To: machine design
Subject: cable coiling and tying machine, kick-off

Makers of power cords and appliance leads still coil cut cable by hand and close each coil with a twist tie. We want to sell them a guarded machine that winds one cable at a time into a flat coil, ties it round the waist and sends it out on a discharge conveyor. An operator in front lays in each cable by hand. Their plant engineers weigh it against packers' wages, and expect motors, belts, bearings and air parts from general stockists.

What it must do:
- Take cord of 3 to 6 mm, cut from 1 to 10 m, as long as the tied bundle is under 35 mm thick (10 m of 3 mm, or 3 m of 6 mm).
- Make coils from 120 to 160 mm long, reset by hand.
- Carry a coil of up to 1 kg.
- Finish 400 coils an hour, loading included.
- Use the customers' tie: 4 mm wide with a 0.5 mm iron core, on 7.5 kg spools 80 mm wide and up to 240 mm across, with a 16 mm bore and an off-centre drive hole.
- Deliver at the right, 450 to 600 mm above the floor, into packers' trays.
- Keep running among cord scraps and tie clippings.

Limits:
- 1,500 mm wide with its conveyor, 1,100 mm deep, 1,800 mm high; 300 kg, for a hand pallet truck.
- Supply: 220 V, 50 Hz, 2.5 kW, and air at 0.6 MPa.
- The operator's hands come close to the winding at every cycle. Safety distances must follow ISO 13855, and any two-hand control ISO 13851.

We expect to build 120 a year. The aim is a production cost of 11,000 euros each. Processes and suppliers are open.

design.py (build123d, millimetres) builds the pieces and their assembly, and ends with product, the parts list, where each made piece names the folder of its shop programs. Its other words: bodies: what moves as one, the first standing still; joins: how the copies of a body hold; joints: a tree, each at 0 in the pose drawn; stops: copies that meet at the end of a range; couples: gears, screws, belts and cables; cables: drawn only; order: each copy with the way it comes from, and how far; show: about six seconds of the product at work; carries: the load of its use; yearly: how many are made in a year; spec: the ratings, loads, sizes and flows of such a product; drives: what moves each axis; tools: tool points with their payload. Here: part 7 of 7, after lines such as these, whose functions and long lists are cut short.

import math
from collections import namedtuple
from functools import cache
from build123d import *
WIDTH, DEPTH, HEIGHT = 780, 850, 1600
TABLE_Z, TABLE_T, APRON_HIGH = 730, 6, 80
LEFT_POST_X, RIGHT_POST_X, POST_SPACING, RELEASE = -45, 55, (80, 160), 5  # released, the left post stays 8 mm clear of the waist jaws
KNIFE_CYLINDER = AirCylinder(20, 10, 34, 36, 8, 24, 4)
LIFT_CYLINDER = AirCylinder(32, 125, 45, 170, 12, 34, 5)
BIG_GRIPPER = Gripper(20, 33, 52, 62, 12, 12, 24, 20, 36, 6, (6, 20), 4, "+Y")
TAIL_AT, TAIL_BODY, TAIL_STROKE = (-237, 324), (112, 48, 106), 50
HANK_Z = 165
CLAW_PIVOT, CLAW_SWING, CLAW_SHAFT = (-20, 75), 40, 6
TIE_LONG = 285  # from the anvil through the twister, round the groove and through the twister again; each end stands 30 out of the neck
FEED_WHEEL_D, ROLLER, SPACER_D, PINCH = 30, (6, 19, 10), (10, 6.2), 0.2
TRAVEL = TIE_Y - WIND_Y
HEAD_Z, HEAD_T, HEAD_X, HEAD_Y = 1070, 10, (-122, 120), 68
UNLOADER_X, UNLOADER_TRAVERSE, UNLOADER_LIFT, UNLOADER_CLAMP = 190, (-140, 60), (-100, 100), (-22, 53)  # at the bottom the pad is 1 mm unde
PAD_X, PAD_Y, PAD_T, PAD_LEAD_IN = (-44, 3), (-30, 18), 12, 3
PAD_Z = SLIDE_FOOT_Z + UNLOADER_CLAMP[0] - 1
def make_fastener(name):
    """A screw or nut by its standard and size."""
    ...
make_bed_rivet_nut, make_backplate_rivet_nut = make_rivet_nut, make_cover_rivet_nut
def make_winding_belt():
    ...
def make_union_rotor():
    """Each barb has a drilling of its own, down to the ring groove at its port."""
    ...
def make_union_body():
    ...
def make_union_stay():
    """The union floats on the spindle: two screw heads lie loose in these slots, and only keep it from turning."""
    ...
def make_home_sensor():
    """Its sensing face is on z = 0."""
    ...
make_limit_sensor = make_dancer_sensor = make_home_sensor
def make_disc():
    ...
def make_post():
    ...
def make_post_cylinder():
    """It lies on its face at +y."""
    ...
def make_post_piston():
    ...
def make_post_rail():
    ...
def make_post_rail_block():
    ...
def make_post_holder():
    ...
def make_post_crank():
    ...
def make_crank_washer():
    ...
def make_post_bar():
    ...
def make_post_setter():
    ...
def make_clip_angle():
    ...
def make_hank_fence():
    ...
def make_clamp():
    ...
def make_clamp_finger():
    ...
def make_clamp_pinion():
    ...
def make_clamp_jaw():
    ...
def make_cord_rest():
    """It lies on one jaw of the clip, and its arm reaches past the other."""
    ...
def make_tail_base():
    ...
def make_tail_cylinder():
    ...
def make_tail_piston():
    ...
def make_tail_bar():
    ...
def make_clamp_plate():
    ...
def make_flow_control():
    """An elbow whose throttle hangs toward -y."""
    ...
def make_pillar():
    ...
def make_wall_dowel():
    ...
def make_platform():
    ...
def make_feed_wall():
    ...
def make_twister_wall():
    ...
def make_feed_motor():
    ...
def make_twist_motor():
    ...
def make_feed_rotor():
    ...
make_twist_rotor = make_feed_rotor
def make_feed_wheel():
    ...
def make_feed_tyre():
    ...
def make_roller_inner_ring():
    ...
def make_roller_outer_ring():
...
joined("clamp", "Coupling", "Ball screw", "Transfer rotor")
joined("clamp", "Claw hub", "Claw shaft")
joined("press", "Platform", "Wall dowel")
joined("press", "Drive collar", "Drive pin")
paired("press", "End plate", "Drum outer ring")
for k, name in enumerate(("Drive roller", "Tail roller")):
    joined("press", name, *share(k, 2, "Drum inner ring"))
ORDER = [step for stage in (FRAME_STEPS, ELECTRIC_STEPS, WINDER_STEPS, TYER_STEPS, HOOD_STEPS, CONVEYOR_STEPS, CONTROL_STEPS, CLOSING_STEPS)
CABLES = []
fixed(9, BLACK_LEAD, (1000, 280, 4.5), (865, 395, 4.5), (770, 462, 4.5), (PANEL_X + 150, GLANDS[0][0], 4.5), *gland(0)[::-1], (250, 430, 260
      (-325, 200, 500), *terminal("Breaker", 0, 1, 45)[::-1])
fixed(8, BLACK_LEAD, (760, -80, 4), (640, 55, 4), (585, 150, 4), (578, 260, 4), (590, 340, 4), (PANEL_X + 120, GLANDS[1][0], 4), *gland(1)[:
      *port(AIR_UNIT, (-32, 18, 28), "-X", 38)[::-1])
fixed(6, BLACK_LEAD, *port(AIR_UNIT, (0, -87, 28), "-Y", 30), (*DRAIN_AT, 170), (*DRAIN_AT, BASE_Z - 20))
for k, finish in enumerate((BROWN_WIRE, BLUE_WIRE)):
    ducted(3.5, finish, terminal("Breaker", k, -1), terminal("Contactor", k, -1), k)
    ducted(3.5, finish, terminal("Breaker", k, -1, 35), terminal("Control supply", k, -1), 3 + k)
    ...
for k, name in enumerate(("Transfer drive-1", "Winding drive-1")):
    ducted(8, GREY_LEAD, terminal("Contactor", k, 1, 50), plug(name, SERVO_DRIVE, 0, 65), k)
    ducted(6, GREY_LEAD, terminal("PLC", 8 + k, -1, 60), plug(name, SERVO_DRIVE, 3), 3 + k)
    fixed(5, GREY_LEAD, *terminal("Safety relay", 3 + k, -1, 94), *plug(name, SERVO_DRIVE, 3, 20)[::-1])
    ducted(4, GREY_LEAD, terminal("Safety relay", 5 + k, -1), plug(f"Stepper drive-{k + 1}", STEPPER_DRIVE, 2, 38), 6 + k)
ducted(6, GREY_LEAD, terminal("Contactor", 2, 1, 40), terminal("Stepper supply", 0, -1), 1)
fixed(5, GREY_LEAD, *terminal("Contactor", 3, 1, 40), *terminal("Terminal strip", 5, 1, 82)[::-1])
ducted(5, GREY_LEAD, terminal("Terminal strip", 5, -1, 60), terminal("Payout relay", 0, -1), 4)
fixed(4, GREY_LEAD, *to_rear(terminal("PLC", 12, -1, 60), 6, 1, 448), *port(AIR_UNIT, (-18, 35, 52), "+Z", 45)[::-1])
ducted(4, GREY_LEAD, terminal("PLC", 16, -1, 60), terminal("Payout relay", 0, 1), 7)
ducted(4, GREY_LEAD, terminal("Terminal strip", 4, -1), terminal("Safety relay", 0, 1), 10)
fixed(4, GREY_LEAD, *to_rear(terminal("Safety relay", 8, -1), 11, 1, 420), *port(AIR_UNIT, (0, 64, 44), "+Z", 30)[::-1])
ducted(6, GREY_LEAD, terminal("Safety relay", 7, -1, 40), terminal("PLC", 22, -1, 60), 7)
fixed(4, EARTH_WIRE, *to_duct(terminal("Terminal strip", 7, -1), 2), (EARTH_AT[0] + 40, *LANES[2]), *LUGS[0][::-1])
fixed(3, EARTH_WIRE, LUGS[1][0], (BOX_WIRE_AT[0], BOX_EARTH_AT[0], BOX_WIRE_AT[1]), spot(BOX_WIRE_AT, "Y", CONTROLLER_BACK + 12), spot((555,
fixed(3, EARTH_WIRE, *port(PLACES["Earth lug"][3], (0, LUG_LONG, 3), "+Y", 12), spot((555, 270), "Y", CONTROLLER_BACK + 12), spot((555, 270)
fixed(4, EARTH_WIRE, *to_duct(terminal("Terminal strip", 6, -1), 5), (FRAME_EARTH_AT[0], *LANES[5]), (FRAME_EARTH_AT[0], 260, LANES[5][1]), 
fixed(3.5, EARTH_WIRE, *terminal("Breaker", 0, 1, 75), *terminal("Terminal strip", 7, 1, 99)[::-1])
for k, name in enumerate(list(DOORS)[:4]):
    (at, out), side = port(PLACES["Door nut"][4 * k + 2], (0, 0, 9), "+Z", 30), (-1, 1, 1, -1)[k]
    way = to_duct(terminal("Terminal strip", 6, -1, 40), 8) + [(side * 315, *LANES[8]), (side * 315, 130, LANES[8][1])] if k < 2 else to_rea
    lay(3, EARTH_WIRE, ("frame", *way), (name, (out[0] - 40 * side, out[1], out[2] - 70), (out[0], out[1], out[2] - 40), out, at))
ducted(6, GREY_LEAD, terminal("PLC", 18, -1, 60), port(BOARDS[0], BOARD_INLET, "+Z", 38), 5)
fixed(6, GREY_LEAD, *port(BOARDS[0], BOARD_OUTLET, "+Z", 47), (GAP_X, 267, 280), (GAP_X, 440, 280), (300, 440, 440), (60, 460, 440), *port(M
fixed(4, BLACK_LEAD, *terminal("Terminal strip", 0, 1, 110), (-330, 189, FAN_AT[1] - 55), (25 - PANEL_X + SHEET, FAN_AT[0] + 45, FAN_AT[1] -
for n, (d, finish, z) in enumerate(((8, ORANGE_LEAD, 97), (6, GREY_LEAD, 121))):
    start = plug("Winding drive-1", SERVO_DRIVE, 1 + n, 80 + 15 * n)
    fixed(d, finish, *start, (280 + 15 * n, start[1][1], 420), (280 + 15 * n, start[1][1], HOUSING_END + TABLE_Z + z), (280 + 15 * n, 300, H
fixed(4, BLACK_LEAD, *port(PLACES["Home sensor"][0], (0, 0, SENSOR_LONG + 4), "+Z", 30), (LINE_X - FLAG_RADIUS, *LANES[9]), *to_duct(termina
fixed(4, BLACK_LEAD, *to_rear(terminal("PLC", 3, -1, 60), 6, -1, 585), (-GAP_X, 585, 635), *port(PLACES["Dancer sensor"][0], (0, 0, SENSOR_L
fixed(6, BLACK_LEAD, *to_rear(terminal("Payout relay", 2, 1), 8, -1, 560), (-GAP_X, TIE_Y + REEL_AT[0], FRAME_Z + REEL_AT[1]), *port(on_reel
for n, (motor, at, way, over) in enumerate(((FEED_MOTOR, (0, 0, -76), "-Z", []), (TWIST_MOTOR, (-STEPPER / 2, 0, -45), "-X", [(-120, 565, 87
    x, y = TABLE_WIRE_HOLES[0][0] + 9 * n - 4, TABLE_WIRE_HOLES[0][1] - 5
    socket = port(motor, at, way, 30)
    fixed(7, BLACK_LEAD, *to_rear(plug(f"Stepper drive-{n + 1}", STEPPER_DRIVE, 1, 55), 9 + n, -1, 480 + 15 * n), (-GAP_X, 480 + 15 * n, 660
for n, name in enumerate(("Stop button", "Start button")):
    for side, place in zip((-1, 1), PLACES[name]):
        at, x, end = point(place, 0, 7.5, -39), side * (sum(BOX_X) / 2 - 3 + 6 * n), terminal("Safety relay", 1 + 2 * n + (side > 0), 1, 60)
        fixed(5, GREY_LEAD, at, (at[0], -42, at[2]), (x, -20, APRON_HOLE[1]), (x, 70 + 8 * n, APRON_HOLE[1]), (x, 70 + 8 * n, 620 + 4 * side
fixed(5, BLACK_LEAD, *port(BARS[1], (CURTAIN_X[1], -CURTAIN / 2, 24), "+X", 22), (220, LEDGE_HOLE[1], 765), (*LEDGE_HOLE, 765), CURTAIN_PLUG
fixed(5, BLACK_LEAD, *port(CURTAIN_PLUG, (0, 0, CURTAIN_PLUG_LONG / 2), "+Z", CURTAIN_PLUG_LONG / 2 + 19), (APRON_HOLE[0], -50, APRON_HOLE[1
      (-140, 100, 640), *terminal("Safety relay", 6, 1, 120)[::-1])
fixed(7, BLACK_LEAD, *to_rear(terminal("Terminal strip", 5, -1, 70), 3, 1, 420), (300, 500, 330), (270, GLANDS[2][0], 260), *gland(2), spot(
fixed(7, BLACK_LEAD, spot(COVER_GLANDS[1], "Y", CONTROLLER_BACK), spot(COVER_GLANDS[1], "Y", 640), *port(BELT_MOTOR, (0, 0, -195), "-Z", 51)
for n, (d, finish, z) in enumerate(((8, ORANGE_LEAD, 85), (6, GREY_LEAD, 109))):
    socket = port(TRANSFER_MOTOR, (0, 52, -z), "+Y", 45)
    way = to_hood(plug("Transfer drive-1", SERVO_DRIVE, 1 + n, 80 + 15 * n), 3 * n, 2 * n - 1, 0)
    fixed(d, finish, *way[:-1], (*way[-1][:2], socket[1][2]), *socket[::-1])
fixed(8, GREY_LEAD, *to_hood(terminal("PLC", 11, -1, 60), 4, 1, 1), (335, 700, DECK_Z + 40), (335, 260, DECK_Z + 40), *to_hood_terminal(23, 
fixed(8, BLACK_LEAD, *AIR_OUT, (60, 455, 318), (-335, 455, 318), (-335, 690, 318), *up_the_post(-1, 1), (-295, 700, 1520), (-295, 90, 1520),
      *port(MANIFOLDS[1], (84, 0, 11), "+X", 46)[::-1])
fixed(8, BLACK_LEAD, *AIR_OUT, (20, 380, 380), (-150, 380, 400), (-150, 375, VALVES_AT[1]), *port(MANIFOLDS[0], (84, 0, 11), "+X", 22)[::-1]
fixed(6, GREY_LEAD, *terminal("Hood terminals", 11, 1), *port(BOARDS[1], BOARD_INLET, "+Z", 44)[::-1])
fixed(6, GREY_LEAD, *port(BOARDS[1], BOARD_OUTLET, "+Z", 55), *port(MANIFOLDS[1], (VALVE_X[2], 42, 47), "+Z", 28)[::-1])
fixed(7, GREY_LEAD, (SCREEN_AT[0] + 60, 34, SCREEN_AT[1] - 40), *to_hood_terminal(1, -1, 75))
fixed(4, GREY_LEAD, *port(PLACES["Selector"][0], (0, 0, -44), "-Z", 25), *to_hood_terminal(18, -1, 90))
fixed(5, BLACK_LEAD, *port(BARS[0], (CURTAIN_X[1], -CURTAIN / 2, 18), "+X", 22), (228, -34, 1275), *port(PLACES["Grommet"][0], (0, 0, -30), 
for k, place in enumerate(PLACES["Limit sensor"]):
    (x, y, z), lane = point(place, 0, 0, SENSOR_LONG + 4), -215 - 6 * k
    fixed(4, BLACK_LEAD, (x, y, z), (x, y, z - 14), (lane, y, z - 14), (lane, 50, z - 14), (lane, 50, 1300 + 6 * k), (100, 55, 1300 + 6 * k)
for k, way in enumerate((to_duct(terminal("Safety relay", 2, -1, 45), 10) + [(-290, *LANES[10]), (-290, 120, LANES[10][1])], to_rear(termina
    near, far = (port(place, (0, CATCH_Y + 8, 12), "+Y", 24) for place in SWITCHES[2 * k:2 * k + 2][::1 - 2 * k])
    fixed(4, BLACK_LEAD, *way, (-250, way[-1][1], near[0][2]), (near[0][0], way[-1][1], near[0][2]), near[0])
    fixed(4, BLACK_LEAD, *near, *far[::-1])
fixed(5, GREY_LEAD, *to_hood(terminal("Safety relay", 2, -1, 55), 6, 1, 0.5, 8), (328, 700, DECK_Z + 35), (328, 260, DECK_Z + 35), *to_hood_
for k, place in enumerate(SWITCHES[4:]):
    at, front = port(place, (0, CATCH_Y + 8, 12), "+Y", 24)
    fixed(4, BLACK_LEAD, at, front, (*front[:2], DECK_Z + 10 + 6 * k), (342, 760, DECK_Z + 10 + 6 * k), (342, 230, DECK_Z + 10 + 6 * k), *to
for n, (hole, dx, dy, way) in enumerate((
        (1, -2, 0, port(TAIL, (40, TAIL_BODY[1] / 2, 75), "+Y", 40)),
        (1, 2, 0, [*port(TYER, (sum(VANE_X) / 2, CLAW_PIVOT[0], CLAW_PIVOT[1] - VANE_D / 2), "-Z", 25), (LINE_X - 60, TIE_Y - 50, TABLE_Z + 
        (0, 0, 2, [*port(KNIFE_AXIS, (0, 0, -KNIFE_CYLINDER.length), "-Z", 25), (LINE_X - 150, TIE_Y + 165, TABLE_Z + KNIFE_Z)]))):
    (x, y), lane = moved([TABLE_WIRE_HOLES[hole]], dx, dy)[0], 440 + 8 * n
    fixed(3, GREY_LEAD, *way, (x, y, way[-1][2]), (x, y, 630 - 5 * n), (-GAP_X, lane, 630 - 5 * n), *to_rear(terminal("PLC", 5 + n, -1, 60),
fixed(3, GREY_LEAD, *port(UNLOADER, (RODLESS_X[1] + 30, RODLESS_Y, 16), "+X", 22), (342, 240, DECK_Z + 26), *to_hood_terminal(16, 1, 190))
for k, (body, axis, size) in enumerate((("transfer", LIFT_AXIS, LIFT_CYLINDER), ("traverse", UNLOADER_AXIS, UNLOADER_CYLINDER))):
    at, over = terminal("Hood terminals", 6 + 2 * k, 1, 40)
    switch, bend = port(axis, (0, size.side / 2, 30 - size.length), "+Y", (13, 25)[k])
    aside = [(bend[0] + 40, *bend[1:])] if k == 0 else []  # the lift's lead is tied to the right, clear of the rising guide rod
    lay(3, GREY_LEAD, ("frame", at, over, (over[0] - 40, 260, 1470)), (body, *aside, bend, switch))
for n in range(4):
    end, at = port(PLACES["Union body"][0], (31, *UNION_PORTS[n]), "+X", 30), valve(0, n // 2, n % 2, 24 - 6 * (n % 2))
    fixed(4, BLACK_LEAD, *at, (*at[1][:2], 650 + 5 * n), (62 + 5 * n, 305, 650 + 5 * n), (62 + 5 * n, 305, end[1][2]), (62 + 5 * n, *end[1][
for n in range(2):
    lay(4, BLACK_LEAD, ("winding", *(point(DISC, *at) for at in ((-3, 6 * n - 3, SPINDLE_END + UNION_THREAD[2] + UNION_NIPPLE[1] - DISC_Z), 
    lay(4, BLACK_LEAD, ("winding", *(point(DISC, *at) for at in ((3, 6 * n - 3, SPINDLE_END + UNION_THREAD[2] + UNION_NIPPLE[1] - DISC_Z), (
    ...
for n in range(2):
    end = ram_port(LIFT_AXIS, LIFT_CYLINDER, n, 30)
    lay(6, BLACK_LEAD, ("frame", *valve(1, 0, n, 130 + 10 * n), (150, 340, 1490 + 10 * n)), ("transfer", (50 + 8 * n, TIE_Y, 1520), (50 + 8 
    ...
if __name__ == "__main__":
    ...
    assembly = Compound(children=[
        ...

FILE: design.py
        *[place * make_fastener("ISO4026 M5x6") for place in PLACES["Motor pulley screw"]],  # Motor pulley screw
        *[place * make_winding_belt() for place in PLACES["Winding belt"]],  # Winding belt
        *[place * make_union_rotor() for place in PLACES["Union rotor"]],  # Union rotor
        *[place * make_union_body() for place in PLACES["Union body"]],  # Union body
        *[place * make_union_stay() for place in PLACES["Union stay"]],  # Union stay
        *[place * make_fastener("ISO4762 M5x10") for place in PLACES["Stay screw, thread lock"]],  # Stay screw, thread lock
        *[place * make_fastener("ISO4762 M5x8") for place in PLACES["Union pin, thread lock"]],  # Union pin, thread lock
        *[place * make_home_sensor() for place in PLACES["Home sensor"]],  # Home sensor
        *[place * make_fastener("ISO4035 M8x1") for place in PLACES["Home sensor nut"]],  # Home sensor nut
        *[place * make_disc() for place in PLACES["Disc"]],  # Disc
        *[place * make_fastener("ISO10642 M6x25") for place in PLACES["Disc screw"]],  # Disc screw
        *[place * make_post_cylinder() for place in PLACES["Post cylinder"]],  # Post cylinder
        *[place * make_post_piston() for place in PLACES["Post piston"]],  # Post piston
        *[place * make_fastener("ISO4762 M3x45") for place in PLACES["Post cylinder screw"]],  # Post cylinder screw
        *[place * make_post_rail() for place in PLACES["Post rail"]],  # Post rail
        *[place * make_post_rail_block() for place in PLACES["Post rail block"]],  # Post rail block
        *[place * make_fastener("ISO4762 M3x10") for place in PLACES["Post rail screw"]],  # Post rail screw
        *[place * make_post_holder() for place in PLACES["Post holder"]],  # Post holder
        *[place * make_post_crank() for place in PLACES["Post crank"]],  # Post crank
        *[place * make_crank_washer() for place in PLACES["Crank washer"]],  # Crank washer
        *[place * make_fastener("ISO4762 M6x16") for place in PLACES["Crank screw"]],  # Crank screw
        *[place * make_fastener("ISO4762 M3x10") for place in PLACES["Holder screw"]],  # Holder screw
        *[place * make_fastener("ISO4762 M4x45") for place in PLACES["Post rod screw"]],  # Post rod screw
        *[place * make_post_bar() for place in PLACES["Post bar"]],  # Post bar
        *[place * make_fastener("ISO4762 M5x20") for place in PLACES["Post bar screw"]],  # Post bar screw
        *[place * make_post_setter() for place in PLACES["Post setter"]],  # Post setter
        *[place * make_fastener("ISO4762 M5x20") for place in PLACES["Setting screw"]],  # Setting screw
        *[place * make_post() for place in PLACES["Post"]],  # Post
        *[place * make_hank_fence() for place in PLACES["Hank fence"]],  # Hank fence
        *[place * make_fastener("ISO7380 M4x8") for place in PLACES["Fence screw"]],  # Fence screw
        *[place * make_clip_angle() for place in PLACES["Clip angle"]],  # Clip angle
        *[place * make_fastener("ISO4762 M4x25") for place in PLACES["Clip screw"]],  # Clip screw
        *[place * make_tail_base() for place in PLACES["Tail base"]],  # Tail base
        *[place * make_fastener("ISO4762 M6x20") for place in PLACES["Tail base screw"]],  # Tail base screw
        *[place * make_tail_cylinder() for place in PLACES["Tail cylinder"]],  # Tail cylinder
        *[place * make_tail_piston() for place in PLACES["Tail piston"]],  # Tail piston
        *[place * make_fastener("ISO4762 M6x20") for place in PLACES["Tail cylinder screw"]],  # Tail cylinder screw
        *[place * make_tail_bar() for place in PLACES["Tail bar"]],  # Tail bar
        *[place * make_fastener("ISO4762 M6x16") for place in PLACES["Tail bar screw"]],  # Tail bar screw
        *[place * make_clamp_plate() for place in PLACES["Clamp plate"]],  # Clamp plate
        *[place * make_fastener("ISO4762 M4x12") for place in PLACES["Clamp plate screw"]],  # Clamp plate screw
        *[place * make_flow_control() for place in PLACES["Flow control"]],  # Flow control
        *[place * make_clamp() for place in PLACES["Clamp"]],  # Clamp
        *[place * make_clamp_finger() for place in PLACES["Clamp finger"]],  # Clamp finger
        *[place * make_clamp_pinion() for place in PLACES["Clamp pinion"]],  # Clamp pinion
        *[place * make_clamp_jaw() for place in PLACES["Clamp jaw"]],  # Clamp jaw
        *[place * make_cord_rest() for place in PLACES["Cord rest"]],  # Cord rest
        *[place * make_fastener("ISO4762 M3x10") for place in PLACES["Clamp jaw screw"]],  # Clamp jaw screw
        *[place * make_gripper() for place in PLACES["Gripper"]],  # Gripper
        *[place * make_gripper_finger() for place in PLACES["Gripper finger"]],  # Gripper finger
        *[place * make_gripper_pinion() for place in PLACES["Gripper pinion"]],  # Gripper pinion
        *[place * make_waist_jaw() for place in PLACES["Waist jaw"]],  # Waist jaw
        *[place * make_fastener("ISO7380 M4x12") for place in PLACES["Waist jaw screw"]],  # Waist jaw screw
        *[place * make_lead_jaw() for place in PLACES["Lead jaw"]],  # Lead jaw
        *[place * make_fastener("ISO7380 M4x16") for place in PLACES["Lead jaw screw"]],  # Lead jaw screw
        *[place * make_pillar() for place in PLACES["Pillar"]],  # Pillar
        *[place * make_platform() for place in PLACES["Platform"]],  # Platform
        *[place * make_fastener("ISO4762 M6x20") for place in PLACES["Pillar screw"]],  # Pillar screw
        *[place * make_wall_dowel() for place in PLACES["Wall dowel"]],  # Wall dowel
        *[place * make_feed_wall() for place in PLACES["Feed wall"]],  # Feed wall
        *[place * make_fastener("ISO4762 M4x16") for place in PLACES["Feed wall screw"]],  # Feed wall screw
        *[place * make_twister_wall() for place in PLACES["Twister wall"]],  # Twister wall
        *[place * make_fastener("ISO4762 M5x20") for place in PLACES["Twister wall screw"]],  # Twister wall screw
        *[place * make_feed_motor() for place in PLACES["Feed motor"]],  # Feed motor
        *[place * make_feed_rotor() for place in PLACES["Feed rotor"]],  # Feed rotor
        *[place * make_fastener("ISO4762 M4x12") for place in PLACES["Feed motor screw"]],  # Feed motor screw
        *[place * make_feed_wheel() for place in PLACES["Feed wheel"]],  # Feed wheel
        *[place * make_feed_tyre() for place in PLACES["Feed tyre"]],  # Feed tyre
        *[place * make_fastener("ISO4026 M4x6") for place in PLACES["Feed wheel screw"]],  # Feed wheel screw
        *[place * make_roller_inner_ring() for place in PLACES["Roller inner ring"]],  # Roller inner ring
        *[place * make_roller_outer_ring() for place in PLACES["Roller outer ring"]],  # Roller outer ring
        *[place * make_guide_roller_hub() for place in PLACES["Guide roller hub"]],  # Guide roller hub
        *[place * make_guide_roller() for place in PLACES["Guide roller"]],  # Guide roller
        *[place * make_pinch_spacer() for place in PLACES["Pinch spacer"]],  # Pinch spacer
        *[place * make_fastener("ISO4762 M6x20") for place in PLACES["Pinch screw"]],  # Pinch screw
        *[place * make_anvil() for place in PLACES["Anvil"]],  # Anvil
        *[place * make_fastener("ISO4762 M3x25") for place in PLACES["Anvil screw"]],  # Anvil screw
        *[place * make_knife() for place in PLACES["Knife"]],  # Knife
        *[place * make_knife_keeper() for place in PLACES["Knife keeper"]],  # Knife keeper
        *[place * make_fastener("ISO4762 M3x16") for place in PLACES["Keeper screw"]],  # Keeper screw
        *[place * make_knife_joint() for place in PLACES["Knife joint"]],  # Knife joint
        *[place * make_knife_cylinder() for place in PLACES["Knife cylinder"]],  # Knife cylinder
        *[place * make_knife_piston() for place in PLACES["Knife piston"]],  # Knife piston
        *[place * make_fastener("ISO4762 M4x45") for place in PLACES["Knife cylinder screw"]],  # Knife cylinder screw
        *[place * make_guide_core() for place in PLACES["Guide core"]],  # Guide core
        *[place * make_guide_cheek() for place in PLACES["Guide cheek"]],  # Guide cheek
        *[place * make_fastener("ISO4762 M4x25") for place in PLACES["Guide screw"]],  # Guide screw
        *[place * make_hank_rest() for place in PLACES["Hank rest"]],  # Hank rest
        *[place * make_fastener("ISO7380 M4x10") for place in PLACES["Rest screw"]],  # Rest screw
        *[place * make_vane_plate() for place in PLACES["Vane plate"]],  # Vane plate
        *[place * make_claw_stop() for place in PLACES["Claw stop"]],  # Claw stop
        *[place * make_fastener("ISO4762 M5x16") for place in PLACES["Vane plate screw"]],  # Vane plate screw
        *[place * make_claw_actuator() for place in PLACES["Claw actuator"]],  # Claw actuator
        *[place * make_claw_shaft() for place in PLACES["Claw shaft"]],  # Claw shaft
        *[place * make_fastener("ISO7380 M4x16") for place in PLACES["Actuator screw"]],  # Actuator screw
        *[place * make_claw_core() for place in PLACES["Claw core"]],  # Claw core
        *[place * make_claw_cheek() for place in PLACES["Claw cheek"]],  # Claw cheek
        *[place * make_tapped_claw_cheek() for place in PLACES["Tapped claw cheek"]],  # Tapped claw cheek
        *[place * make_fastener("ISO7380 M4x16") for place in PLACES["Claw screw"]],  # Claw screw
        *[place * make_fastener("ISO4026 M3x8") for place in PLACES["Claw set screw"]],  # Claw set screw
        *[place * make_claw_hub() for place in PLACES["Claw hub"]],  # Claw hub
        *[place * make_fastener("ISO4762 M3x12") for place in PLACES["Claw hub screw"]],  # Claw hub screw
        *[place * make_fastener("ISO4762 M3x10") for place in PLACES["Claw clamp screw"]],  # Claw clamp screw
        *[place * make_twister_housing() for place in PLACES["Twister housing"]],  # Twister housing
        *[place * make_fastener("ISO7380 M4x16") for place in PLACES["Twister housing screw"]],  # Twister housing screw
        *[place * make_twister() for place in PLACES["Twister"]],  # Twister
        *[place * make_twister_inner_ring() for place in PLACES["Twister inner ring"]],  # Twister inner ring
        *[place * make_twister_outer_ring() for place in PLACES["Twister outer ring"]],  # Twister outer ring
        *[place * make_twister_spacer() for place in PLACES["Twister spacer"]],  # Twister spacer
        *[place * make_twist_motor() for place in PLACES["Twist motor"]],  # Twist motor
        *[place * make_twist_rotor() for place in PLACES["Twist rotor"]],  # Twist rotor
        *[place * make_fastener("ISO7380 M4x16") for place in PLACES["Twist motor screw"]],  # Twist motor screw
        *[place * make_twist_pulley() for place in PLACES["Twist pulley"]],  # Twist pulley
        *[place * make_fastener("ISO4026 M3x4") for place in PLACES["Twist pulley screw"]],  # Twist pulley screw
        *[place * make_twist_belt() for place in PLACES["Twist belt"]],  # Twist belt
        *[place * make_twist_cover_spacer() for place in PLACES["Twist cover spacer"]],  # Twist cover spacer
        *[place * make_twist_cover() for place in PLACES["Twist cover"]],  # Twist cover
        *[place * make_fastener("ISO7380 M4x8") for place in PLACES["Twist cover screw"]],  # Twist cover screw
        *[place * make_chute() for place in PLACES["Chute"]],  # Chute
        *[place * make_fastener("ISO7380 M4x8") for place in PLACES["Chute screw"]],  # Chute screw
        *[place * make_front_chute() for place in PLACES["Front chute"]],  # Front chute
        *[place * make_reel_stand() for place in PLACES["Reel stand"]],  # Reel stand
        *[place * make_fastener("ISO4762 M6x12") for place in PLACES["Reel stand screw"]],  # Reel stand screw
        *[place * make_reel_bearing_unit() for place in PLACES["Reel bearing unit"]],  # Reel bearing unit
        *[place * make_reel_inner_rings() for place in PLACES["Reel inner rings"]],  # Reel inner rings
        *[place * make_fastener("ISO4762 M4x12") for place in PLACES["Reel unit screw"]],  # Reel unit screw
        *[place * make_reel_shaft() for place in PLACES["Reel shaft"]],  # Reel shaft
        *[place * make_fastener("ISO4026 M4x4") for place in PLACES["Reel shaft screw"]],  # Reel shaft screw
        *[place * make_reel_flange() for place in PLACES["Reel flange"]],  # Reel flange
        *[place * make_tie_spool() for place in PLACES["Tie spool"]],  # Tie spool
        *[place * make_drive_collar() for place in PLACES["Drive collar"]],  # Drive collar
        *[place * make_drive_pin() for place in PLACES["Drive pin"]],  # Drive pin
        *[place * make_reel_collar() for place in PLACES["Reel collar"]],  # Reel collar
        *[place * make_fastener("ISO4026 M5x6") for place in PLACES["Collar screw"]],  # Collar screw
        *[place * make_payout_spacer() for place in PLACES["Payout spacer"]],  # Payout spacer
        *[place * make_payout_motor() for place in PLACES["Payout motor"]],  # Payout motor
        *[place * make_payout_rotor() for place in PLACES["Payout rotor"]],  # Payout rotor
        *[place * make_fastener("ISO4762 M4x50") for place in PLACES["Payout screw"]],  # Payout screw
        *[place * make_idler_spacer() for place in PLACES["Idler spacer"]],  # Idler spacer
        *[place * make_fastener("ISO4762 M6x70") for place in PLACES["Idler screw"]],  # Idler screw
        *[place * make_dancer_arm() for place in PLACES["Dancer arm"]],  # Dancer arm
        *[place * make_dancer_pivot() for place in PLACES["Dancer pivot"]],  # Dancer pivot
        *[place * make_fastener("ISO4762 M5x8") for place in PLACES["Dancer stop"]],  # Dancer stop
        *[place * make_dancer_spacer() for place in PLACES["Dancer spacer"]],  # Dancer spacer
        *[place * make_fastener("ISO4762 M6x65") for place in PLACES["Dancer screw"]],  # Dancer screw
        *[place * make_dancer_sensor() for place in PLACES["Dancer sensor"]],  # Dancer sensor
        *[place * make_fastener("ISO4035 M8x1") for place in PLACES["Dancer sensor nut"]],  # Dancer sensor nut
        *[place * make_deck() for place in PLACES["Deck"]],  # Deck
        *[place * make_fastener("ISO4762 M5x20") for place in PLACES["Deck screw"]],  # Deck screw
        *[place * make_transfer_rail() for place in PLACES["Transfer rail"]],  # Transfer rail
        *[place * make_transfer_rail_block() for place in PLACES["Transfer rail block"]],  # Transfer rail block
        *[place * make_fastener("ISO4762 M4x20") for place in PLACES["Rail screw"]],  # Rail screw
        *[place * make_carriage() for place in PLACES["Carriage"]],  # Carriage
        *[place * make_fastener("ISO4762 M4x16") for place in PLACES["Carriage screw"]],  # Carriage screw
        *[place * make_nut_bracket() for place in PLACES["Nut bracket"]],  # Nut bracket
        *[place * make_fastener("ISO4762 M5x55") for place in PLACES["Nut bracket screw"]],  # Nut bracket screw
        *[place * make_ball_nut() for place in PLACES["Ball nut"]],  # Ball nut
        *[place * make_ball_screw() for place in PLACES["Ball screw"]],  # Ball screw
        *[place * make_fastener("ISO4762 M5x20") for place in PLACES["Ball nut screw"]],  # Ball nut screw
        *[place * make_riser() for place in PLACES["Riser"]],  # Riser
        *[place * make_buffer() for place in PLACES["Buffer"]],  # Buffer
        *[place * make_floating_support() for place in PLACES["Floating support"]],  # Floating support
        *[place * make_floating_support_ring() for place in PLACES["Floating support ring"]],  # Floating support ring
        *[place * make_fixed_support() for place in PLACES["Fixed support"]],  # Fixed support
        *[place * make_fixed_support_rings() for place in PLACES["Fixed support rings"]],  # Fixed support rings
        *[place * make_fastener("ISO4762 M6x80") for place in PLACES["Support screw"]],  # Support screw
        *[place * make_coupling() for place in PLACES["Coupling"]],  # Coupling
        *[place * make_fastener("ISO4762 M4x12") for place in PLACES["Coupling screw"]],  # Coupling screw
        *[place * make_transfer_motor_plate() for place in PLACES["Transfer motor plate"]],  # Transfer motor plate
        *[place * make_fastener("ISO4762 M6x20") for place in PLACES["Transfer plate screw"]],  # Transfer plate screw
        *[place * make_transfer_servo() for place in PLACES["Transfer servo"]],  # Transfer servo
        *[place * make_transfer_rotor() for place in PLACES["Transfer rotor"]],  # Transfer rotor
        *[place * make_fastener("ISO4762 M6x20") for place in PLACES["Transfer servo screw"]],  # Transfer servo screw
        *[place * make_limit_sensor() for place in PLACES["Limit sensor"]],  # Limit sensor
        *[place * make_fastener("ISO4035 M8x1") for place in PLACES["Limit sensor nut"]],  # Limit sensor nut
        *[place * make_lift_cylinder() for place in PLACES["Lift cylinder"]],  # Lift cylinder
        *[place * make_lift_piston() for place in PLACES["Lift piston"]],  # Lift piston
        *[place * make_fastener("ISO4762 M5x20") for place in PLACES["Lift cylinder screw"]],  # Lift cylinder screw
        *[place * make_ball_bushing() for place in PLACES["Ball bushing"]],  # Ball bushing
        *[place * make_fastener("ISO4762 M4x16") for place in PLACES["Bushing screw"]],  # Bushing screw
        *[place * make_guide_rod() for place in PLACES["Guide rod"]],  # Guide rod
        *[place * make_gripper_bar() for place in PLACES["Gripper bar"]],  # Gripper bar
        *[place * make_hose_tube() for place in PLACES["Hose tube"]],  # Hose tube
        *[place * make_fastener("ISO4026 M4x6") for place in PLACES["Hose tube screw"]],  # Hose tube screw
        *[place * make_fastener("ISO4762 M6x20") for place in PLACES["Rod screw"]],  # Rod screw
        *[place * make_gripper_spacer() for place in PLACES["Gripper spacer"]],  # Gripper spacer
        *[place * make_fastener("ISO4762 M6x20") for place in PLACES["Gripper screw"]],  # Gripper screw
        *[place * make_fastener("ISO4762 M6x30") for place in PLACES["Lead gripper screw"]],  # Lead gripper screw
        *[place * make_air_manifold() for place in PLACES["Air manifold"]],  # Air manifold
        *[place * make_fastener("ISO4762 M4x12") for place in PLACES["Manifold screw"]],  # Manifold screw
        *[place * make_rodless_cylinder() for place in PLACES["Rodless cylinder"]],  # Rodless cylinder
        *[place * make_rodless_slider() for place in PLACES["Rodless slider"]],  # Rodless slider
        *[place * make_fastener("ISO4762 M5x40") for place in PLACES["Rodless screw"]],  # Rodless screw
        *[place * make_outrigger() for place in PLACES["Outrigger"]],  # Outrigger
        *[place * make_fastener("ISO4762 M5x16") for place in PLACES["Outrigger screw"]],  # Outrigger screw
        *[place * make_unloader_cylinder() for place in PLACES["Unloader cylinder"]],  # Unloader cylinder
        *[place * make_unloader_piston() for place in PLACES["Unloader piston"]],  # Unloader piston
        *[place * make_fastener("ISO4762 M5x20") for place in PLACES["Unloader cylinder screw"]],  # Unloader cylinder screw
        *[place * make_unloader_guide_rod() for place in PLACES["Unloader guide rod"]],  # Unloader guide rod
        *[place * make_hanger() for place in PLACES["Hanger"]],  # Hanger
        *[place * make_fastener("ISO4762 M6x20") for place in PLACES["Hanger screw"]],  # Hanger screw
        *[place * make_slide_body() for place in PLACES["Slide body"]],  # Slide body
        *[place * make_slide_table() for place in PLACES["Slide table"]],  # Slide table
        *[place * make_fastener("ISO4762 M5x16") for place in PLACES["Slide screw"]],  # Slide screw
        *[place * make_pad_stem() for place in PLACES["Pad stem"]],  # Pad stem
        *[place * make_fastener("ISO7380 M4x12") for place in PLACES["Stem screw"]],  # Stem screw
        *[place * make_pad() for place in PLACES["Pad"]],  # Pad
        *[place * make_fastener("ISO7380 M4x40") for place in PLACES["Pad screw"]],  # Pad screw
        *[place * make_conveyor_beam() for place in PLACES["Conveyor beam"]],  # Conveyor beam
        *[place * make_conveyor_bed() for place in PLACES["Conveyor bed"]],  # Conveyor bed
        *[place * make_bed_rivet_nut() for place in PLACES["Bed rivet nut"]],  # Bed rivet nut
        *[place * make_fastener("ISO7380 M5x30") for place in PLACES["Bed screw"]],  # Bed screw
        *[place * make_end_plate() for place in PLACES["End plate"]],  # End plate
        *[place * make_fastener("ISO7380 M6x25") for place in PLACES["End plate screw"]],  # End plate screw
        *[place * make_drum_inner_ring() for place in PLACES["Drum inner ring"]],  # Drum inner ring
        *[place * make_drum_outer_ring() for place in PLACES["Drum outer ring"]],  # Drum outer ring
        *[place * make_drive_roller() for place in PLACES["Drive roller"]],  # Drive roller
        *[place * make_tail_roller() for place in PLACES["Tail roller"]],  # Tail roller
        *[place * make_conveyor_belt() for place in PLACES["Conveyor belt"]],  # Conveyor belt
        *[place * make_jack_block() for place in PLACES["Jack block"]],  # Jack block
        *[place * make_fastener("ISO4762 M5x20") for place in PLACES["Jack block screw"]],  # Jack block screw
        *[place * make_fastener("ISO7380 M6x60") for place in PLACES["Jack screw"]],  # Jack screw
        *[place * make_belt_fence() for place in PLACES["Belt fence"]],  # Belt fence
        *[place * make_fastener("ISO4762 M5x10") for place in PLACES["Belt fence screw"]],  # Belt fence screw
        *[place * make_stand_plate() for place in PLACES["Stand plate"]],  # Stand plate
        *[place * make_fastener("ISO4762 M5x16") for place in PLACES["Stand plate screw"]],  # Stand plate screw
        *[place * make_stand_beam() for place in PLACES["Stand beam"]],  # Stand beam
        *[place * make_fastener("ISO10642 M8x20") for place in PLACES["Stand beam screw"]],  # Stand beam screw
        *[place * make_stand_cross_beam() for place in PLACES["Stand cross beam"]],  # Stand cross beam
        *[place * make_stand_leg() for place in PLACES["Stand leg"]],  # Stand leg
        *[place * make_fastener("ISO4762 M8x55") for place in PLACES["Stand screw"]],  # Stand screw
        *[place * make_stand_foot() for place in PLACES["Stand foot"]],  # Stand foot
        *[place * make_fastener("ISO4032 M8") for place in PLACES["Stand foot nut"]],  # Stand foot nut
        *[place * make_conveyor_leg() for place in PLACES["Conveyor leg"]],  # Conveyor leg
        *[place * make_fastener("ISO7380 M6x25") for place in PLACES["Leg screw"]],  # Leg screw
        *[place * make_fastener("ISO4762 M6x40") for place in PLACES["Leg foot screw"]],  # Leg foot screw
        *[place * make_motor_arm() for place in PLACES["Motor arm"]],  # Motor arm
        *[place * make_fastener("ISO4762 M6x40") for place in PLACES["Arm screw"]],  # Arm screw
        *[place * make_belt_motor() for place in PLACES["Belt motor"]],  # Belt motor
        *[place * make_belt_rotor() for place in PLACES["Belt rotor"]],  # Belt rotor
        *[place * make_fastener("ISO7380 M6x20") for place in PLACES["Belt motor screw"]],  # Belt motor screw
        *[place * make_belt_pulley() for place in PLACES["Belt pulley"]],  # Belt pulley
        *[place * make_fastener("ISO4026 M5x6") for place in PLACES["Belt pulley screw"]],  # Belt pulley screw
        *[place * make_drive_belt() for place in PLACES["Drive belt"]],  # Drive belt
        *[place * make_belt_guard() for place in PLACES["Belt guard"]],  # Belt guard
        *[place * make_guard_tab() for place in PLACES["Guard tab"]],  # Guard tab
        *[place * make_fastener("ISO7380 M4x8") for place in PLACES["Guard screw"]],  # Guard screw
        *[place * make_control_box() for place in PLACES["Control box"]],  # Control box
        *[place * make_fastener("ISO7380 M4x8") for place in PLACES["Control box screw"]],  # Control box screw
        *[place * make_terminal_cover() for place in PLACES["Terminal cover"]],  # Terminal cover
        *[place * make_terminal_cover_spacer() for place in PLACES["Terminal cover spacer"]],  # Terminal cover spacer
        *[place * make_speed_controller() for place in PLACES["Speed controller"]],  # Speed controller
        *[place * make_speed_dial() for place in PLACES["Speed dial"]],  # Speed dial
        *[place * make_belt_switch() for place in PLACES["Belt switch"]],  # Belt switch
        *[place * make_backplate() for place in PLACES["Backplate"]],  # Backplate
        *[place * make_backplate_rivet_nut() for place in PLACES["Backplate rivet nut"]],  # Backplate rivet nut
        *[place * make_fastener("ISO4762 M5x12") for place in PLACES["Backplate screw"]],  # Backplate screw
        *[place * make_earth_lock_washer() for place in PLACES["Earth lock washer"]],  # Earth lock washer
        *[place * make_earth_lug() for place in PLACES["Earth lug"]],  # Earth lug
        *[place * make_fastener("ISO4762 M5x10") for place in PLACES["Earth screw"]],  # Earth screw
        *[place * make_fastener("ISO4032 M5") for place in PLACES["Earth nut"]],  # Earth nut
        *[place * make_winding_drive() for place in PLACES["Winding drive"]],  # Winding drive
        *[place * make_transfer_drive() for place in PLACES["Transfer drive"]],  # Transfer drive
        *[place * make_stepper_drive() for place in PLACES["Stepper drive"]],  # Stepper drive
        *[place * make_fastener("ISO4762 M4x12") for place in PLACES["Drive screw"]],  # Drive screw
        *[place * make_din_rail() for place in PLACES["DIN rail"]],  # DIN rail
        *[place * make_fastener("ISO7380 M4x10") for place in PLACES["DIN rail screw"]],  # DIN rail screw
        *[place * make_rail_device("PLC") for place in PLACES["PLC"]],  # PLC
        *[place * make_rail_device("Breaker") for place in PLACES["Breaker"]],  # Breaker
        *[place * make_rail_device("Contactor") for place in PLACES["Contactor"]],  # Contactor
        *[place * make_rail_device("Safety relay") for place in PLACES["Safety relay"]],  # Safety relay
        *[place * make_rail_device("Terminal strip") for place in PLACES["Terminal strip"]],  # Terminal strip
        *[place * make_rail_device("Control supply") for place in PLACES["Control supply"]],  # Control supply
        *[place * make_rail_device("Stepper supply") for place in PLACES["Stepper supply"]],  # Stepper supply
        *[place * make_rail_device("Payout relay") for place in PLACES["Payout relay"]],  # Payout relay
        *[place * make_hood_terminals() for place in PLACES["Hood terminals"]],  # Hood terminals
        *[place * make_wire_duct() for place in PLACES["Wire duct"]],  # Wire duct
        *[place * make_fastener("ISO7380 M4x10") for place in PLACES["Duct screw"]],  # Duct screw
        *[place * make_valve_manifold() for place in PLACES["Valve manifold"]],  # Valve manifold
        *[place * make_fastener("ISO4762 M4x30") for place in PLACES["Valve screw"]],  # Valve screw
        *[place * make_air_unit() for place in PLACES["Air unit"]],  # Air unit
        *[place * make_fastener("ISO4762 M4x12") for place in PLACES["Air unit screw"]],  # Air unit screw
        *[place * make_valve_board() for place in PLACES["Valve board"]],  # Valve board
        *[place * make_board_spacer() for place in PLACES["Board spacer"]],  # Board spacer
        *[place * make_fastener("ISO4032 M3") for place in PLACES["Spacer nut"]],  # Spacer nut
        *[place * make_fastener("ISO7380 M3x6") for place in PLACES["Board screw"]],  # Board screw
    ])
product = {
    "name": "Cable coiling and twist-tie machine",
    "yearly": 120,
    "pieces": PIECES, "bodies": BODIES, "joins": JOINS, "joints": JOINTS, "stops": STOPS_AT, "couples": COUPLES, "drives": DRIVES,

    "tools": [{"on": "Waist jaw-1", "at": point(place_of("Waist jaw-1"), 0, BIG_GRIPPER.stroke + 10, HEAD_Z - HANK_Z - TABLE_Z), "payload_kg": 1},
              {"on": "Pad-1", "at": point(UNLOADER, sum(PAD_X) / 2, sum(PAD_Y) / 2, PAD_Z), "payload_kg": 1}],
    # Mains, 220 V 16 A: 9 mm cord through the first gland to the breaker, its earth core to the terminal strip. From there earth wires run to studs on
    #   the backplate and the frame, to the four cabinet doors, and in the conveyor's cable to a stud in its control box.
    #   Behind the contactor, 25 A:
    #   - winding drive, 5.5 A (16 A peak): the 1 kW servo by an 8 mm motor cable and a 6 mm encoder cable;
    #   - transfer drive, 4.5 A (13 A peak): the 750 W servo by the same two cables, up the rear posts;
    #   - stepper supply;
    #   - a 2 A fuse in the terminal strip, and behind it the payout relay (the 6 W reel motor by a 6 mm cable, switched by the PLC from the dancer's
    #     sensor) and the speed controller (the 60 W conveyor motor and its tachometer by a 7 mm cable, through the third gland).
    # 48 V 5 A, stepper supply: two drives of 5 A peak, each to its 3 A stepper (feed, twister) and its encoder by one 7 mm cable.
    #   The twister's belt is 1:1: its drive passes the motor's index pulse to the PLC, which sets the slot upright by it before each feed.
    # 24 V 5 A, control supply: PLC 0.8 A, screen 0.35 A, light curtain 0.4 A, safety relay and contactor coil 0.5 A, fan 0.2 A, two valve boards 0.65 A each.
    #   PLC inputs, 29 of 36: home and dancer sensors and pressure switch (4 mm leads); four drive alarms and the twister's index (in the drives' control cables);
    #   both start buttons, curtain clear and stop circuit shut (6 mm, from the safety relay); by the 8 mm multicore and the hood terminals three limit
    #   sensors, the selector's two modes, and the screen. Six pairs of reed switches report by 3 mm leads: tail lift, claw and knife straight to the PLC; lift,
    #   traverse and unloader lift by the hood terminals. The outer limit sensors also go on to the transfer drive's own overtravel inputs, which act in 2 ms.
    #   PLC outputs: pulse and direction to the four drives (5 and 6 mm), payout relay, six lines to each valve board (6 mm), which switches its manifold's coils.
    #   The safety relay has three circuits, each of two channels:
    #   - stop: both stop buttons and the switches of all six doors. It opens the dump valve and has the servos brake; 0.2 s later it drops the contactor and
    #     takes their torque off. The selector's third position resets it, by the hood's 5 mm safety cable, and the air comes back by the soft-start valve;
    #   - curtain: a broken beam only pauses the machine. Both servos stop and hold under torque (SS2, 5 mm), both stepper drives are disabled (4 mm), and
    #     no valve is switched but the clip's (50 N over 12 mm). Mains, 48 V and air stay on, so grippers hold and no axis loses its place. The operator
    #     lays the cable in the clip, shuts it with either start button, and withdraws; a clear curtain needs no reset, and starts nothing;
    #   - two hands (ISO 13851, type IIIC): the disc turns faster than 1 rev/s, and the head strokes over it, only while both start buttons are held. From
    #     10 rev/s it stops in 0.1 s in all, in which a hand goes 160 mm (ISO 13855); the nearer button is 246 mm from the disc. With a button let go the drive
    #     keeps to 1 rev/s (SLS) and stops in 0.03 s, 60 mm of a hand's way; the beams are 71 mm from the disc.
    #     The head's air lift can't stop midway yet: once started, it runs to its end, even with a button let go.
    #   The winding drive trips when the cable takes 4 N m more than the disc's own inertia: 90 N on a post, of the 127 N that hold it out, and up to 11 N m on its rail.
    #   No motor has a brake: none lifts a load, and pilot check valves hold the head and the unloader up.
    # Air, 0.6 MPa: 8 mm hose through the second gland to the filter regulator and both manifolds; 4 and 6 mm hoses to the cylinders,
    #   and through the rotary union and the hollow spindle to the post cylinder and the clip on the disc. Filter and lower manifold hang behind the
    #   backplate, apart from the mains; the filter drains through the floor by a 6 mm hose.
    "cables": CABLES,
    "order": ORDER,
    "show": [
        # Wind a hank, while the head comes over from the tyer
        {"move": {"lift": LIFT_CYLINDER.stroke, "claw": CLAW_SWING, "clip": 3}, "seconds": 0.4},
        {"move": {"winding": 1080, "transfer": -TRAVEL}, "seconds": 1},
        # Take it off the posts and carry it back
        {"move": {"lift": 0, "tail lift": TAIL_STROKE}, "seconds": 0.3},
        {"move": {"left grip": 12, "right grip": 12, "lead grip": 18}, "seconds": 0.15},
        {"move": {"post release": RELEASE, "clip": 0}, "seconds": 0.1},
        {"move": {"lift": LIFT_CYLINDER.stroke}, "seconds": 0.3},
        {"move": {"transfer": 0, "post release": 0, "tail lift": 0}, "seconds": 0.45},
        {"move": {"lift": 0}, "seconds": 0.3},
        # Shut the claw; feed, cut and twist the tie
        {"move": {"claw": 0, "outer tail clamp": 3, "inner tail clamp": 3}, "seconds": 0.2},
        {"move": {"feed": round(TIE_LONG * 360 / math.pi / FEED_WHEEL_D), "dancer": 60}, "seconds": 0.3},
        {"move": {"knife": KNIFE_CYLINDER.stroke}, "seconds": 0.1},
        {"move": {"knife": 0, "twister": 1800, "dancer": 45, "reel": 45}, "seconds": 0.4},
        # Leave the hank on its rests, inside the claw, and clear the head
        {"move": {"left grip": 0, "right grip": 0, "lead grip": 0, "outer tail clamp": 0, "inner tail clamp": 0}, "seconds": 0.15},
        {"move": {"lift": LIFT_CYLINDER.stroke, "dancer": 30, "reel": 85}, "seconds": 0.3},
        {"move": {"transfer": -TRAVEL, "unloader lift": UNLOADER_LIFT[0], "unloader clamp": UNLOADER_CLAMP[1], "dancer": 0, "reel": 140}, "seconds": 0.45},
        # Take its right end, lift it out and drop it on the belt
        {"move": {"traverse": UNLOADER_TRAVERSE[0]}, "seconds": 0.3},
        {"move": {"unloader clamp": 10, "claw": CLAW_SWING}, "seconds": 0.2},
        {"move": {"unloader lift": UNLOADER_LIFT[1]}, "seconds": 0.4},
        {"move": {"traverse": UNLOADER_TRAVERSE[1], "conveyor": 120}, "seconds": 0.4},
        {"move": {"unloader lift": UNLOADER_LIFT[0], "conveyor": 240}, "seconds": 0.4},
        {"move": {"unloader clamp": UNLOADER_CLAMP[1], "transfer": 0, "conveyor": 360}, "seconds": 0.4},
        {"move": {"traverse": 0, "unloader lift": 0, "unloader clamp": 0, "lift": 0, "claw": 0, "conveyor": 480}, "seconds": 0.4}],
    "carries": [{"on": ["Reel shaft-1"], "newtons": 75}],
    "spec": {"size": [None, None, HEIGHT], "grams": 230000, "volts": 220, "watts": 2500},
}
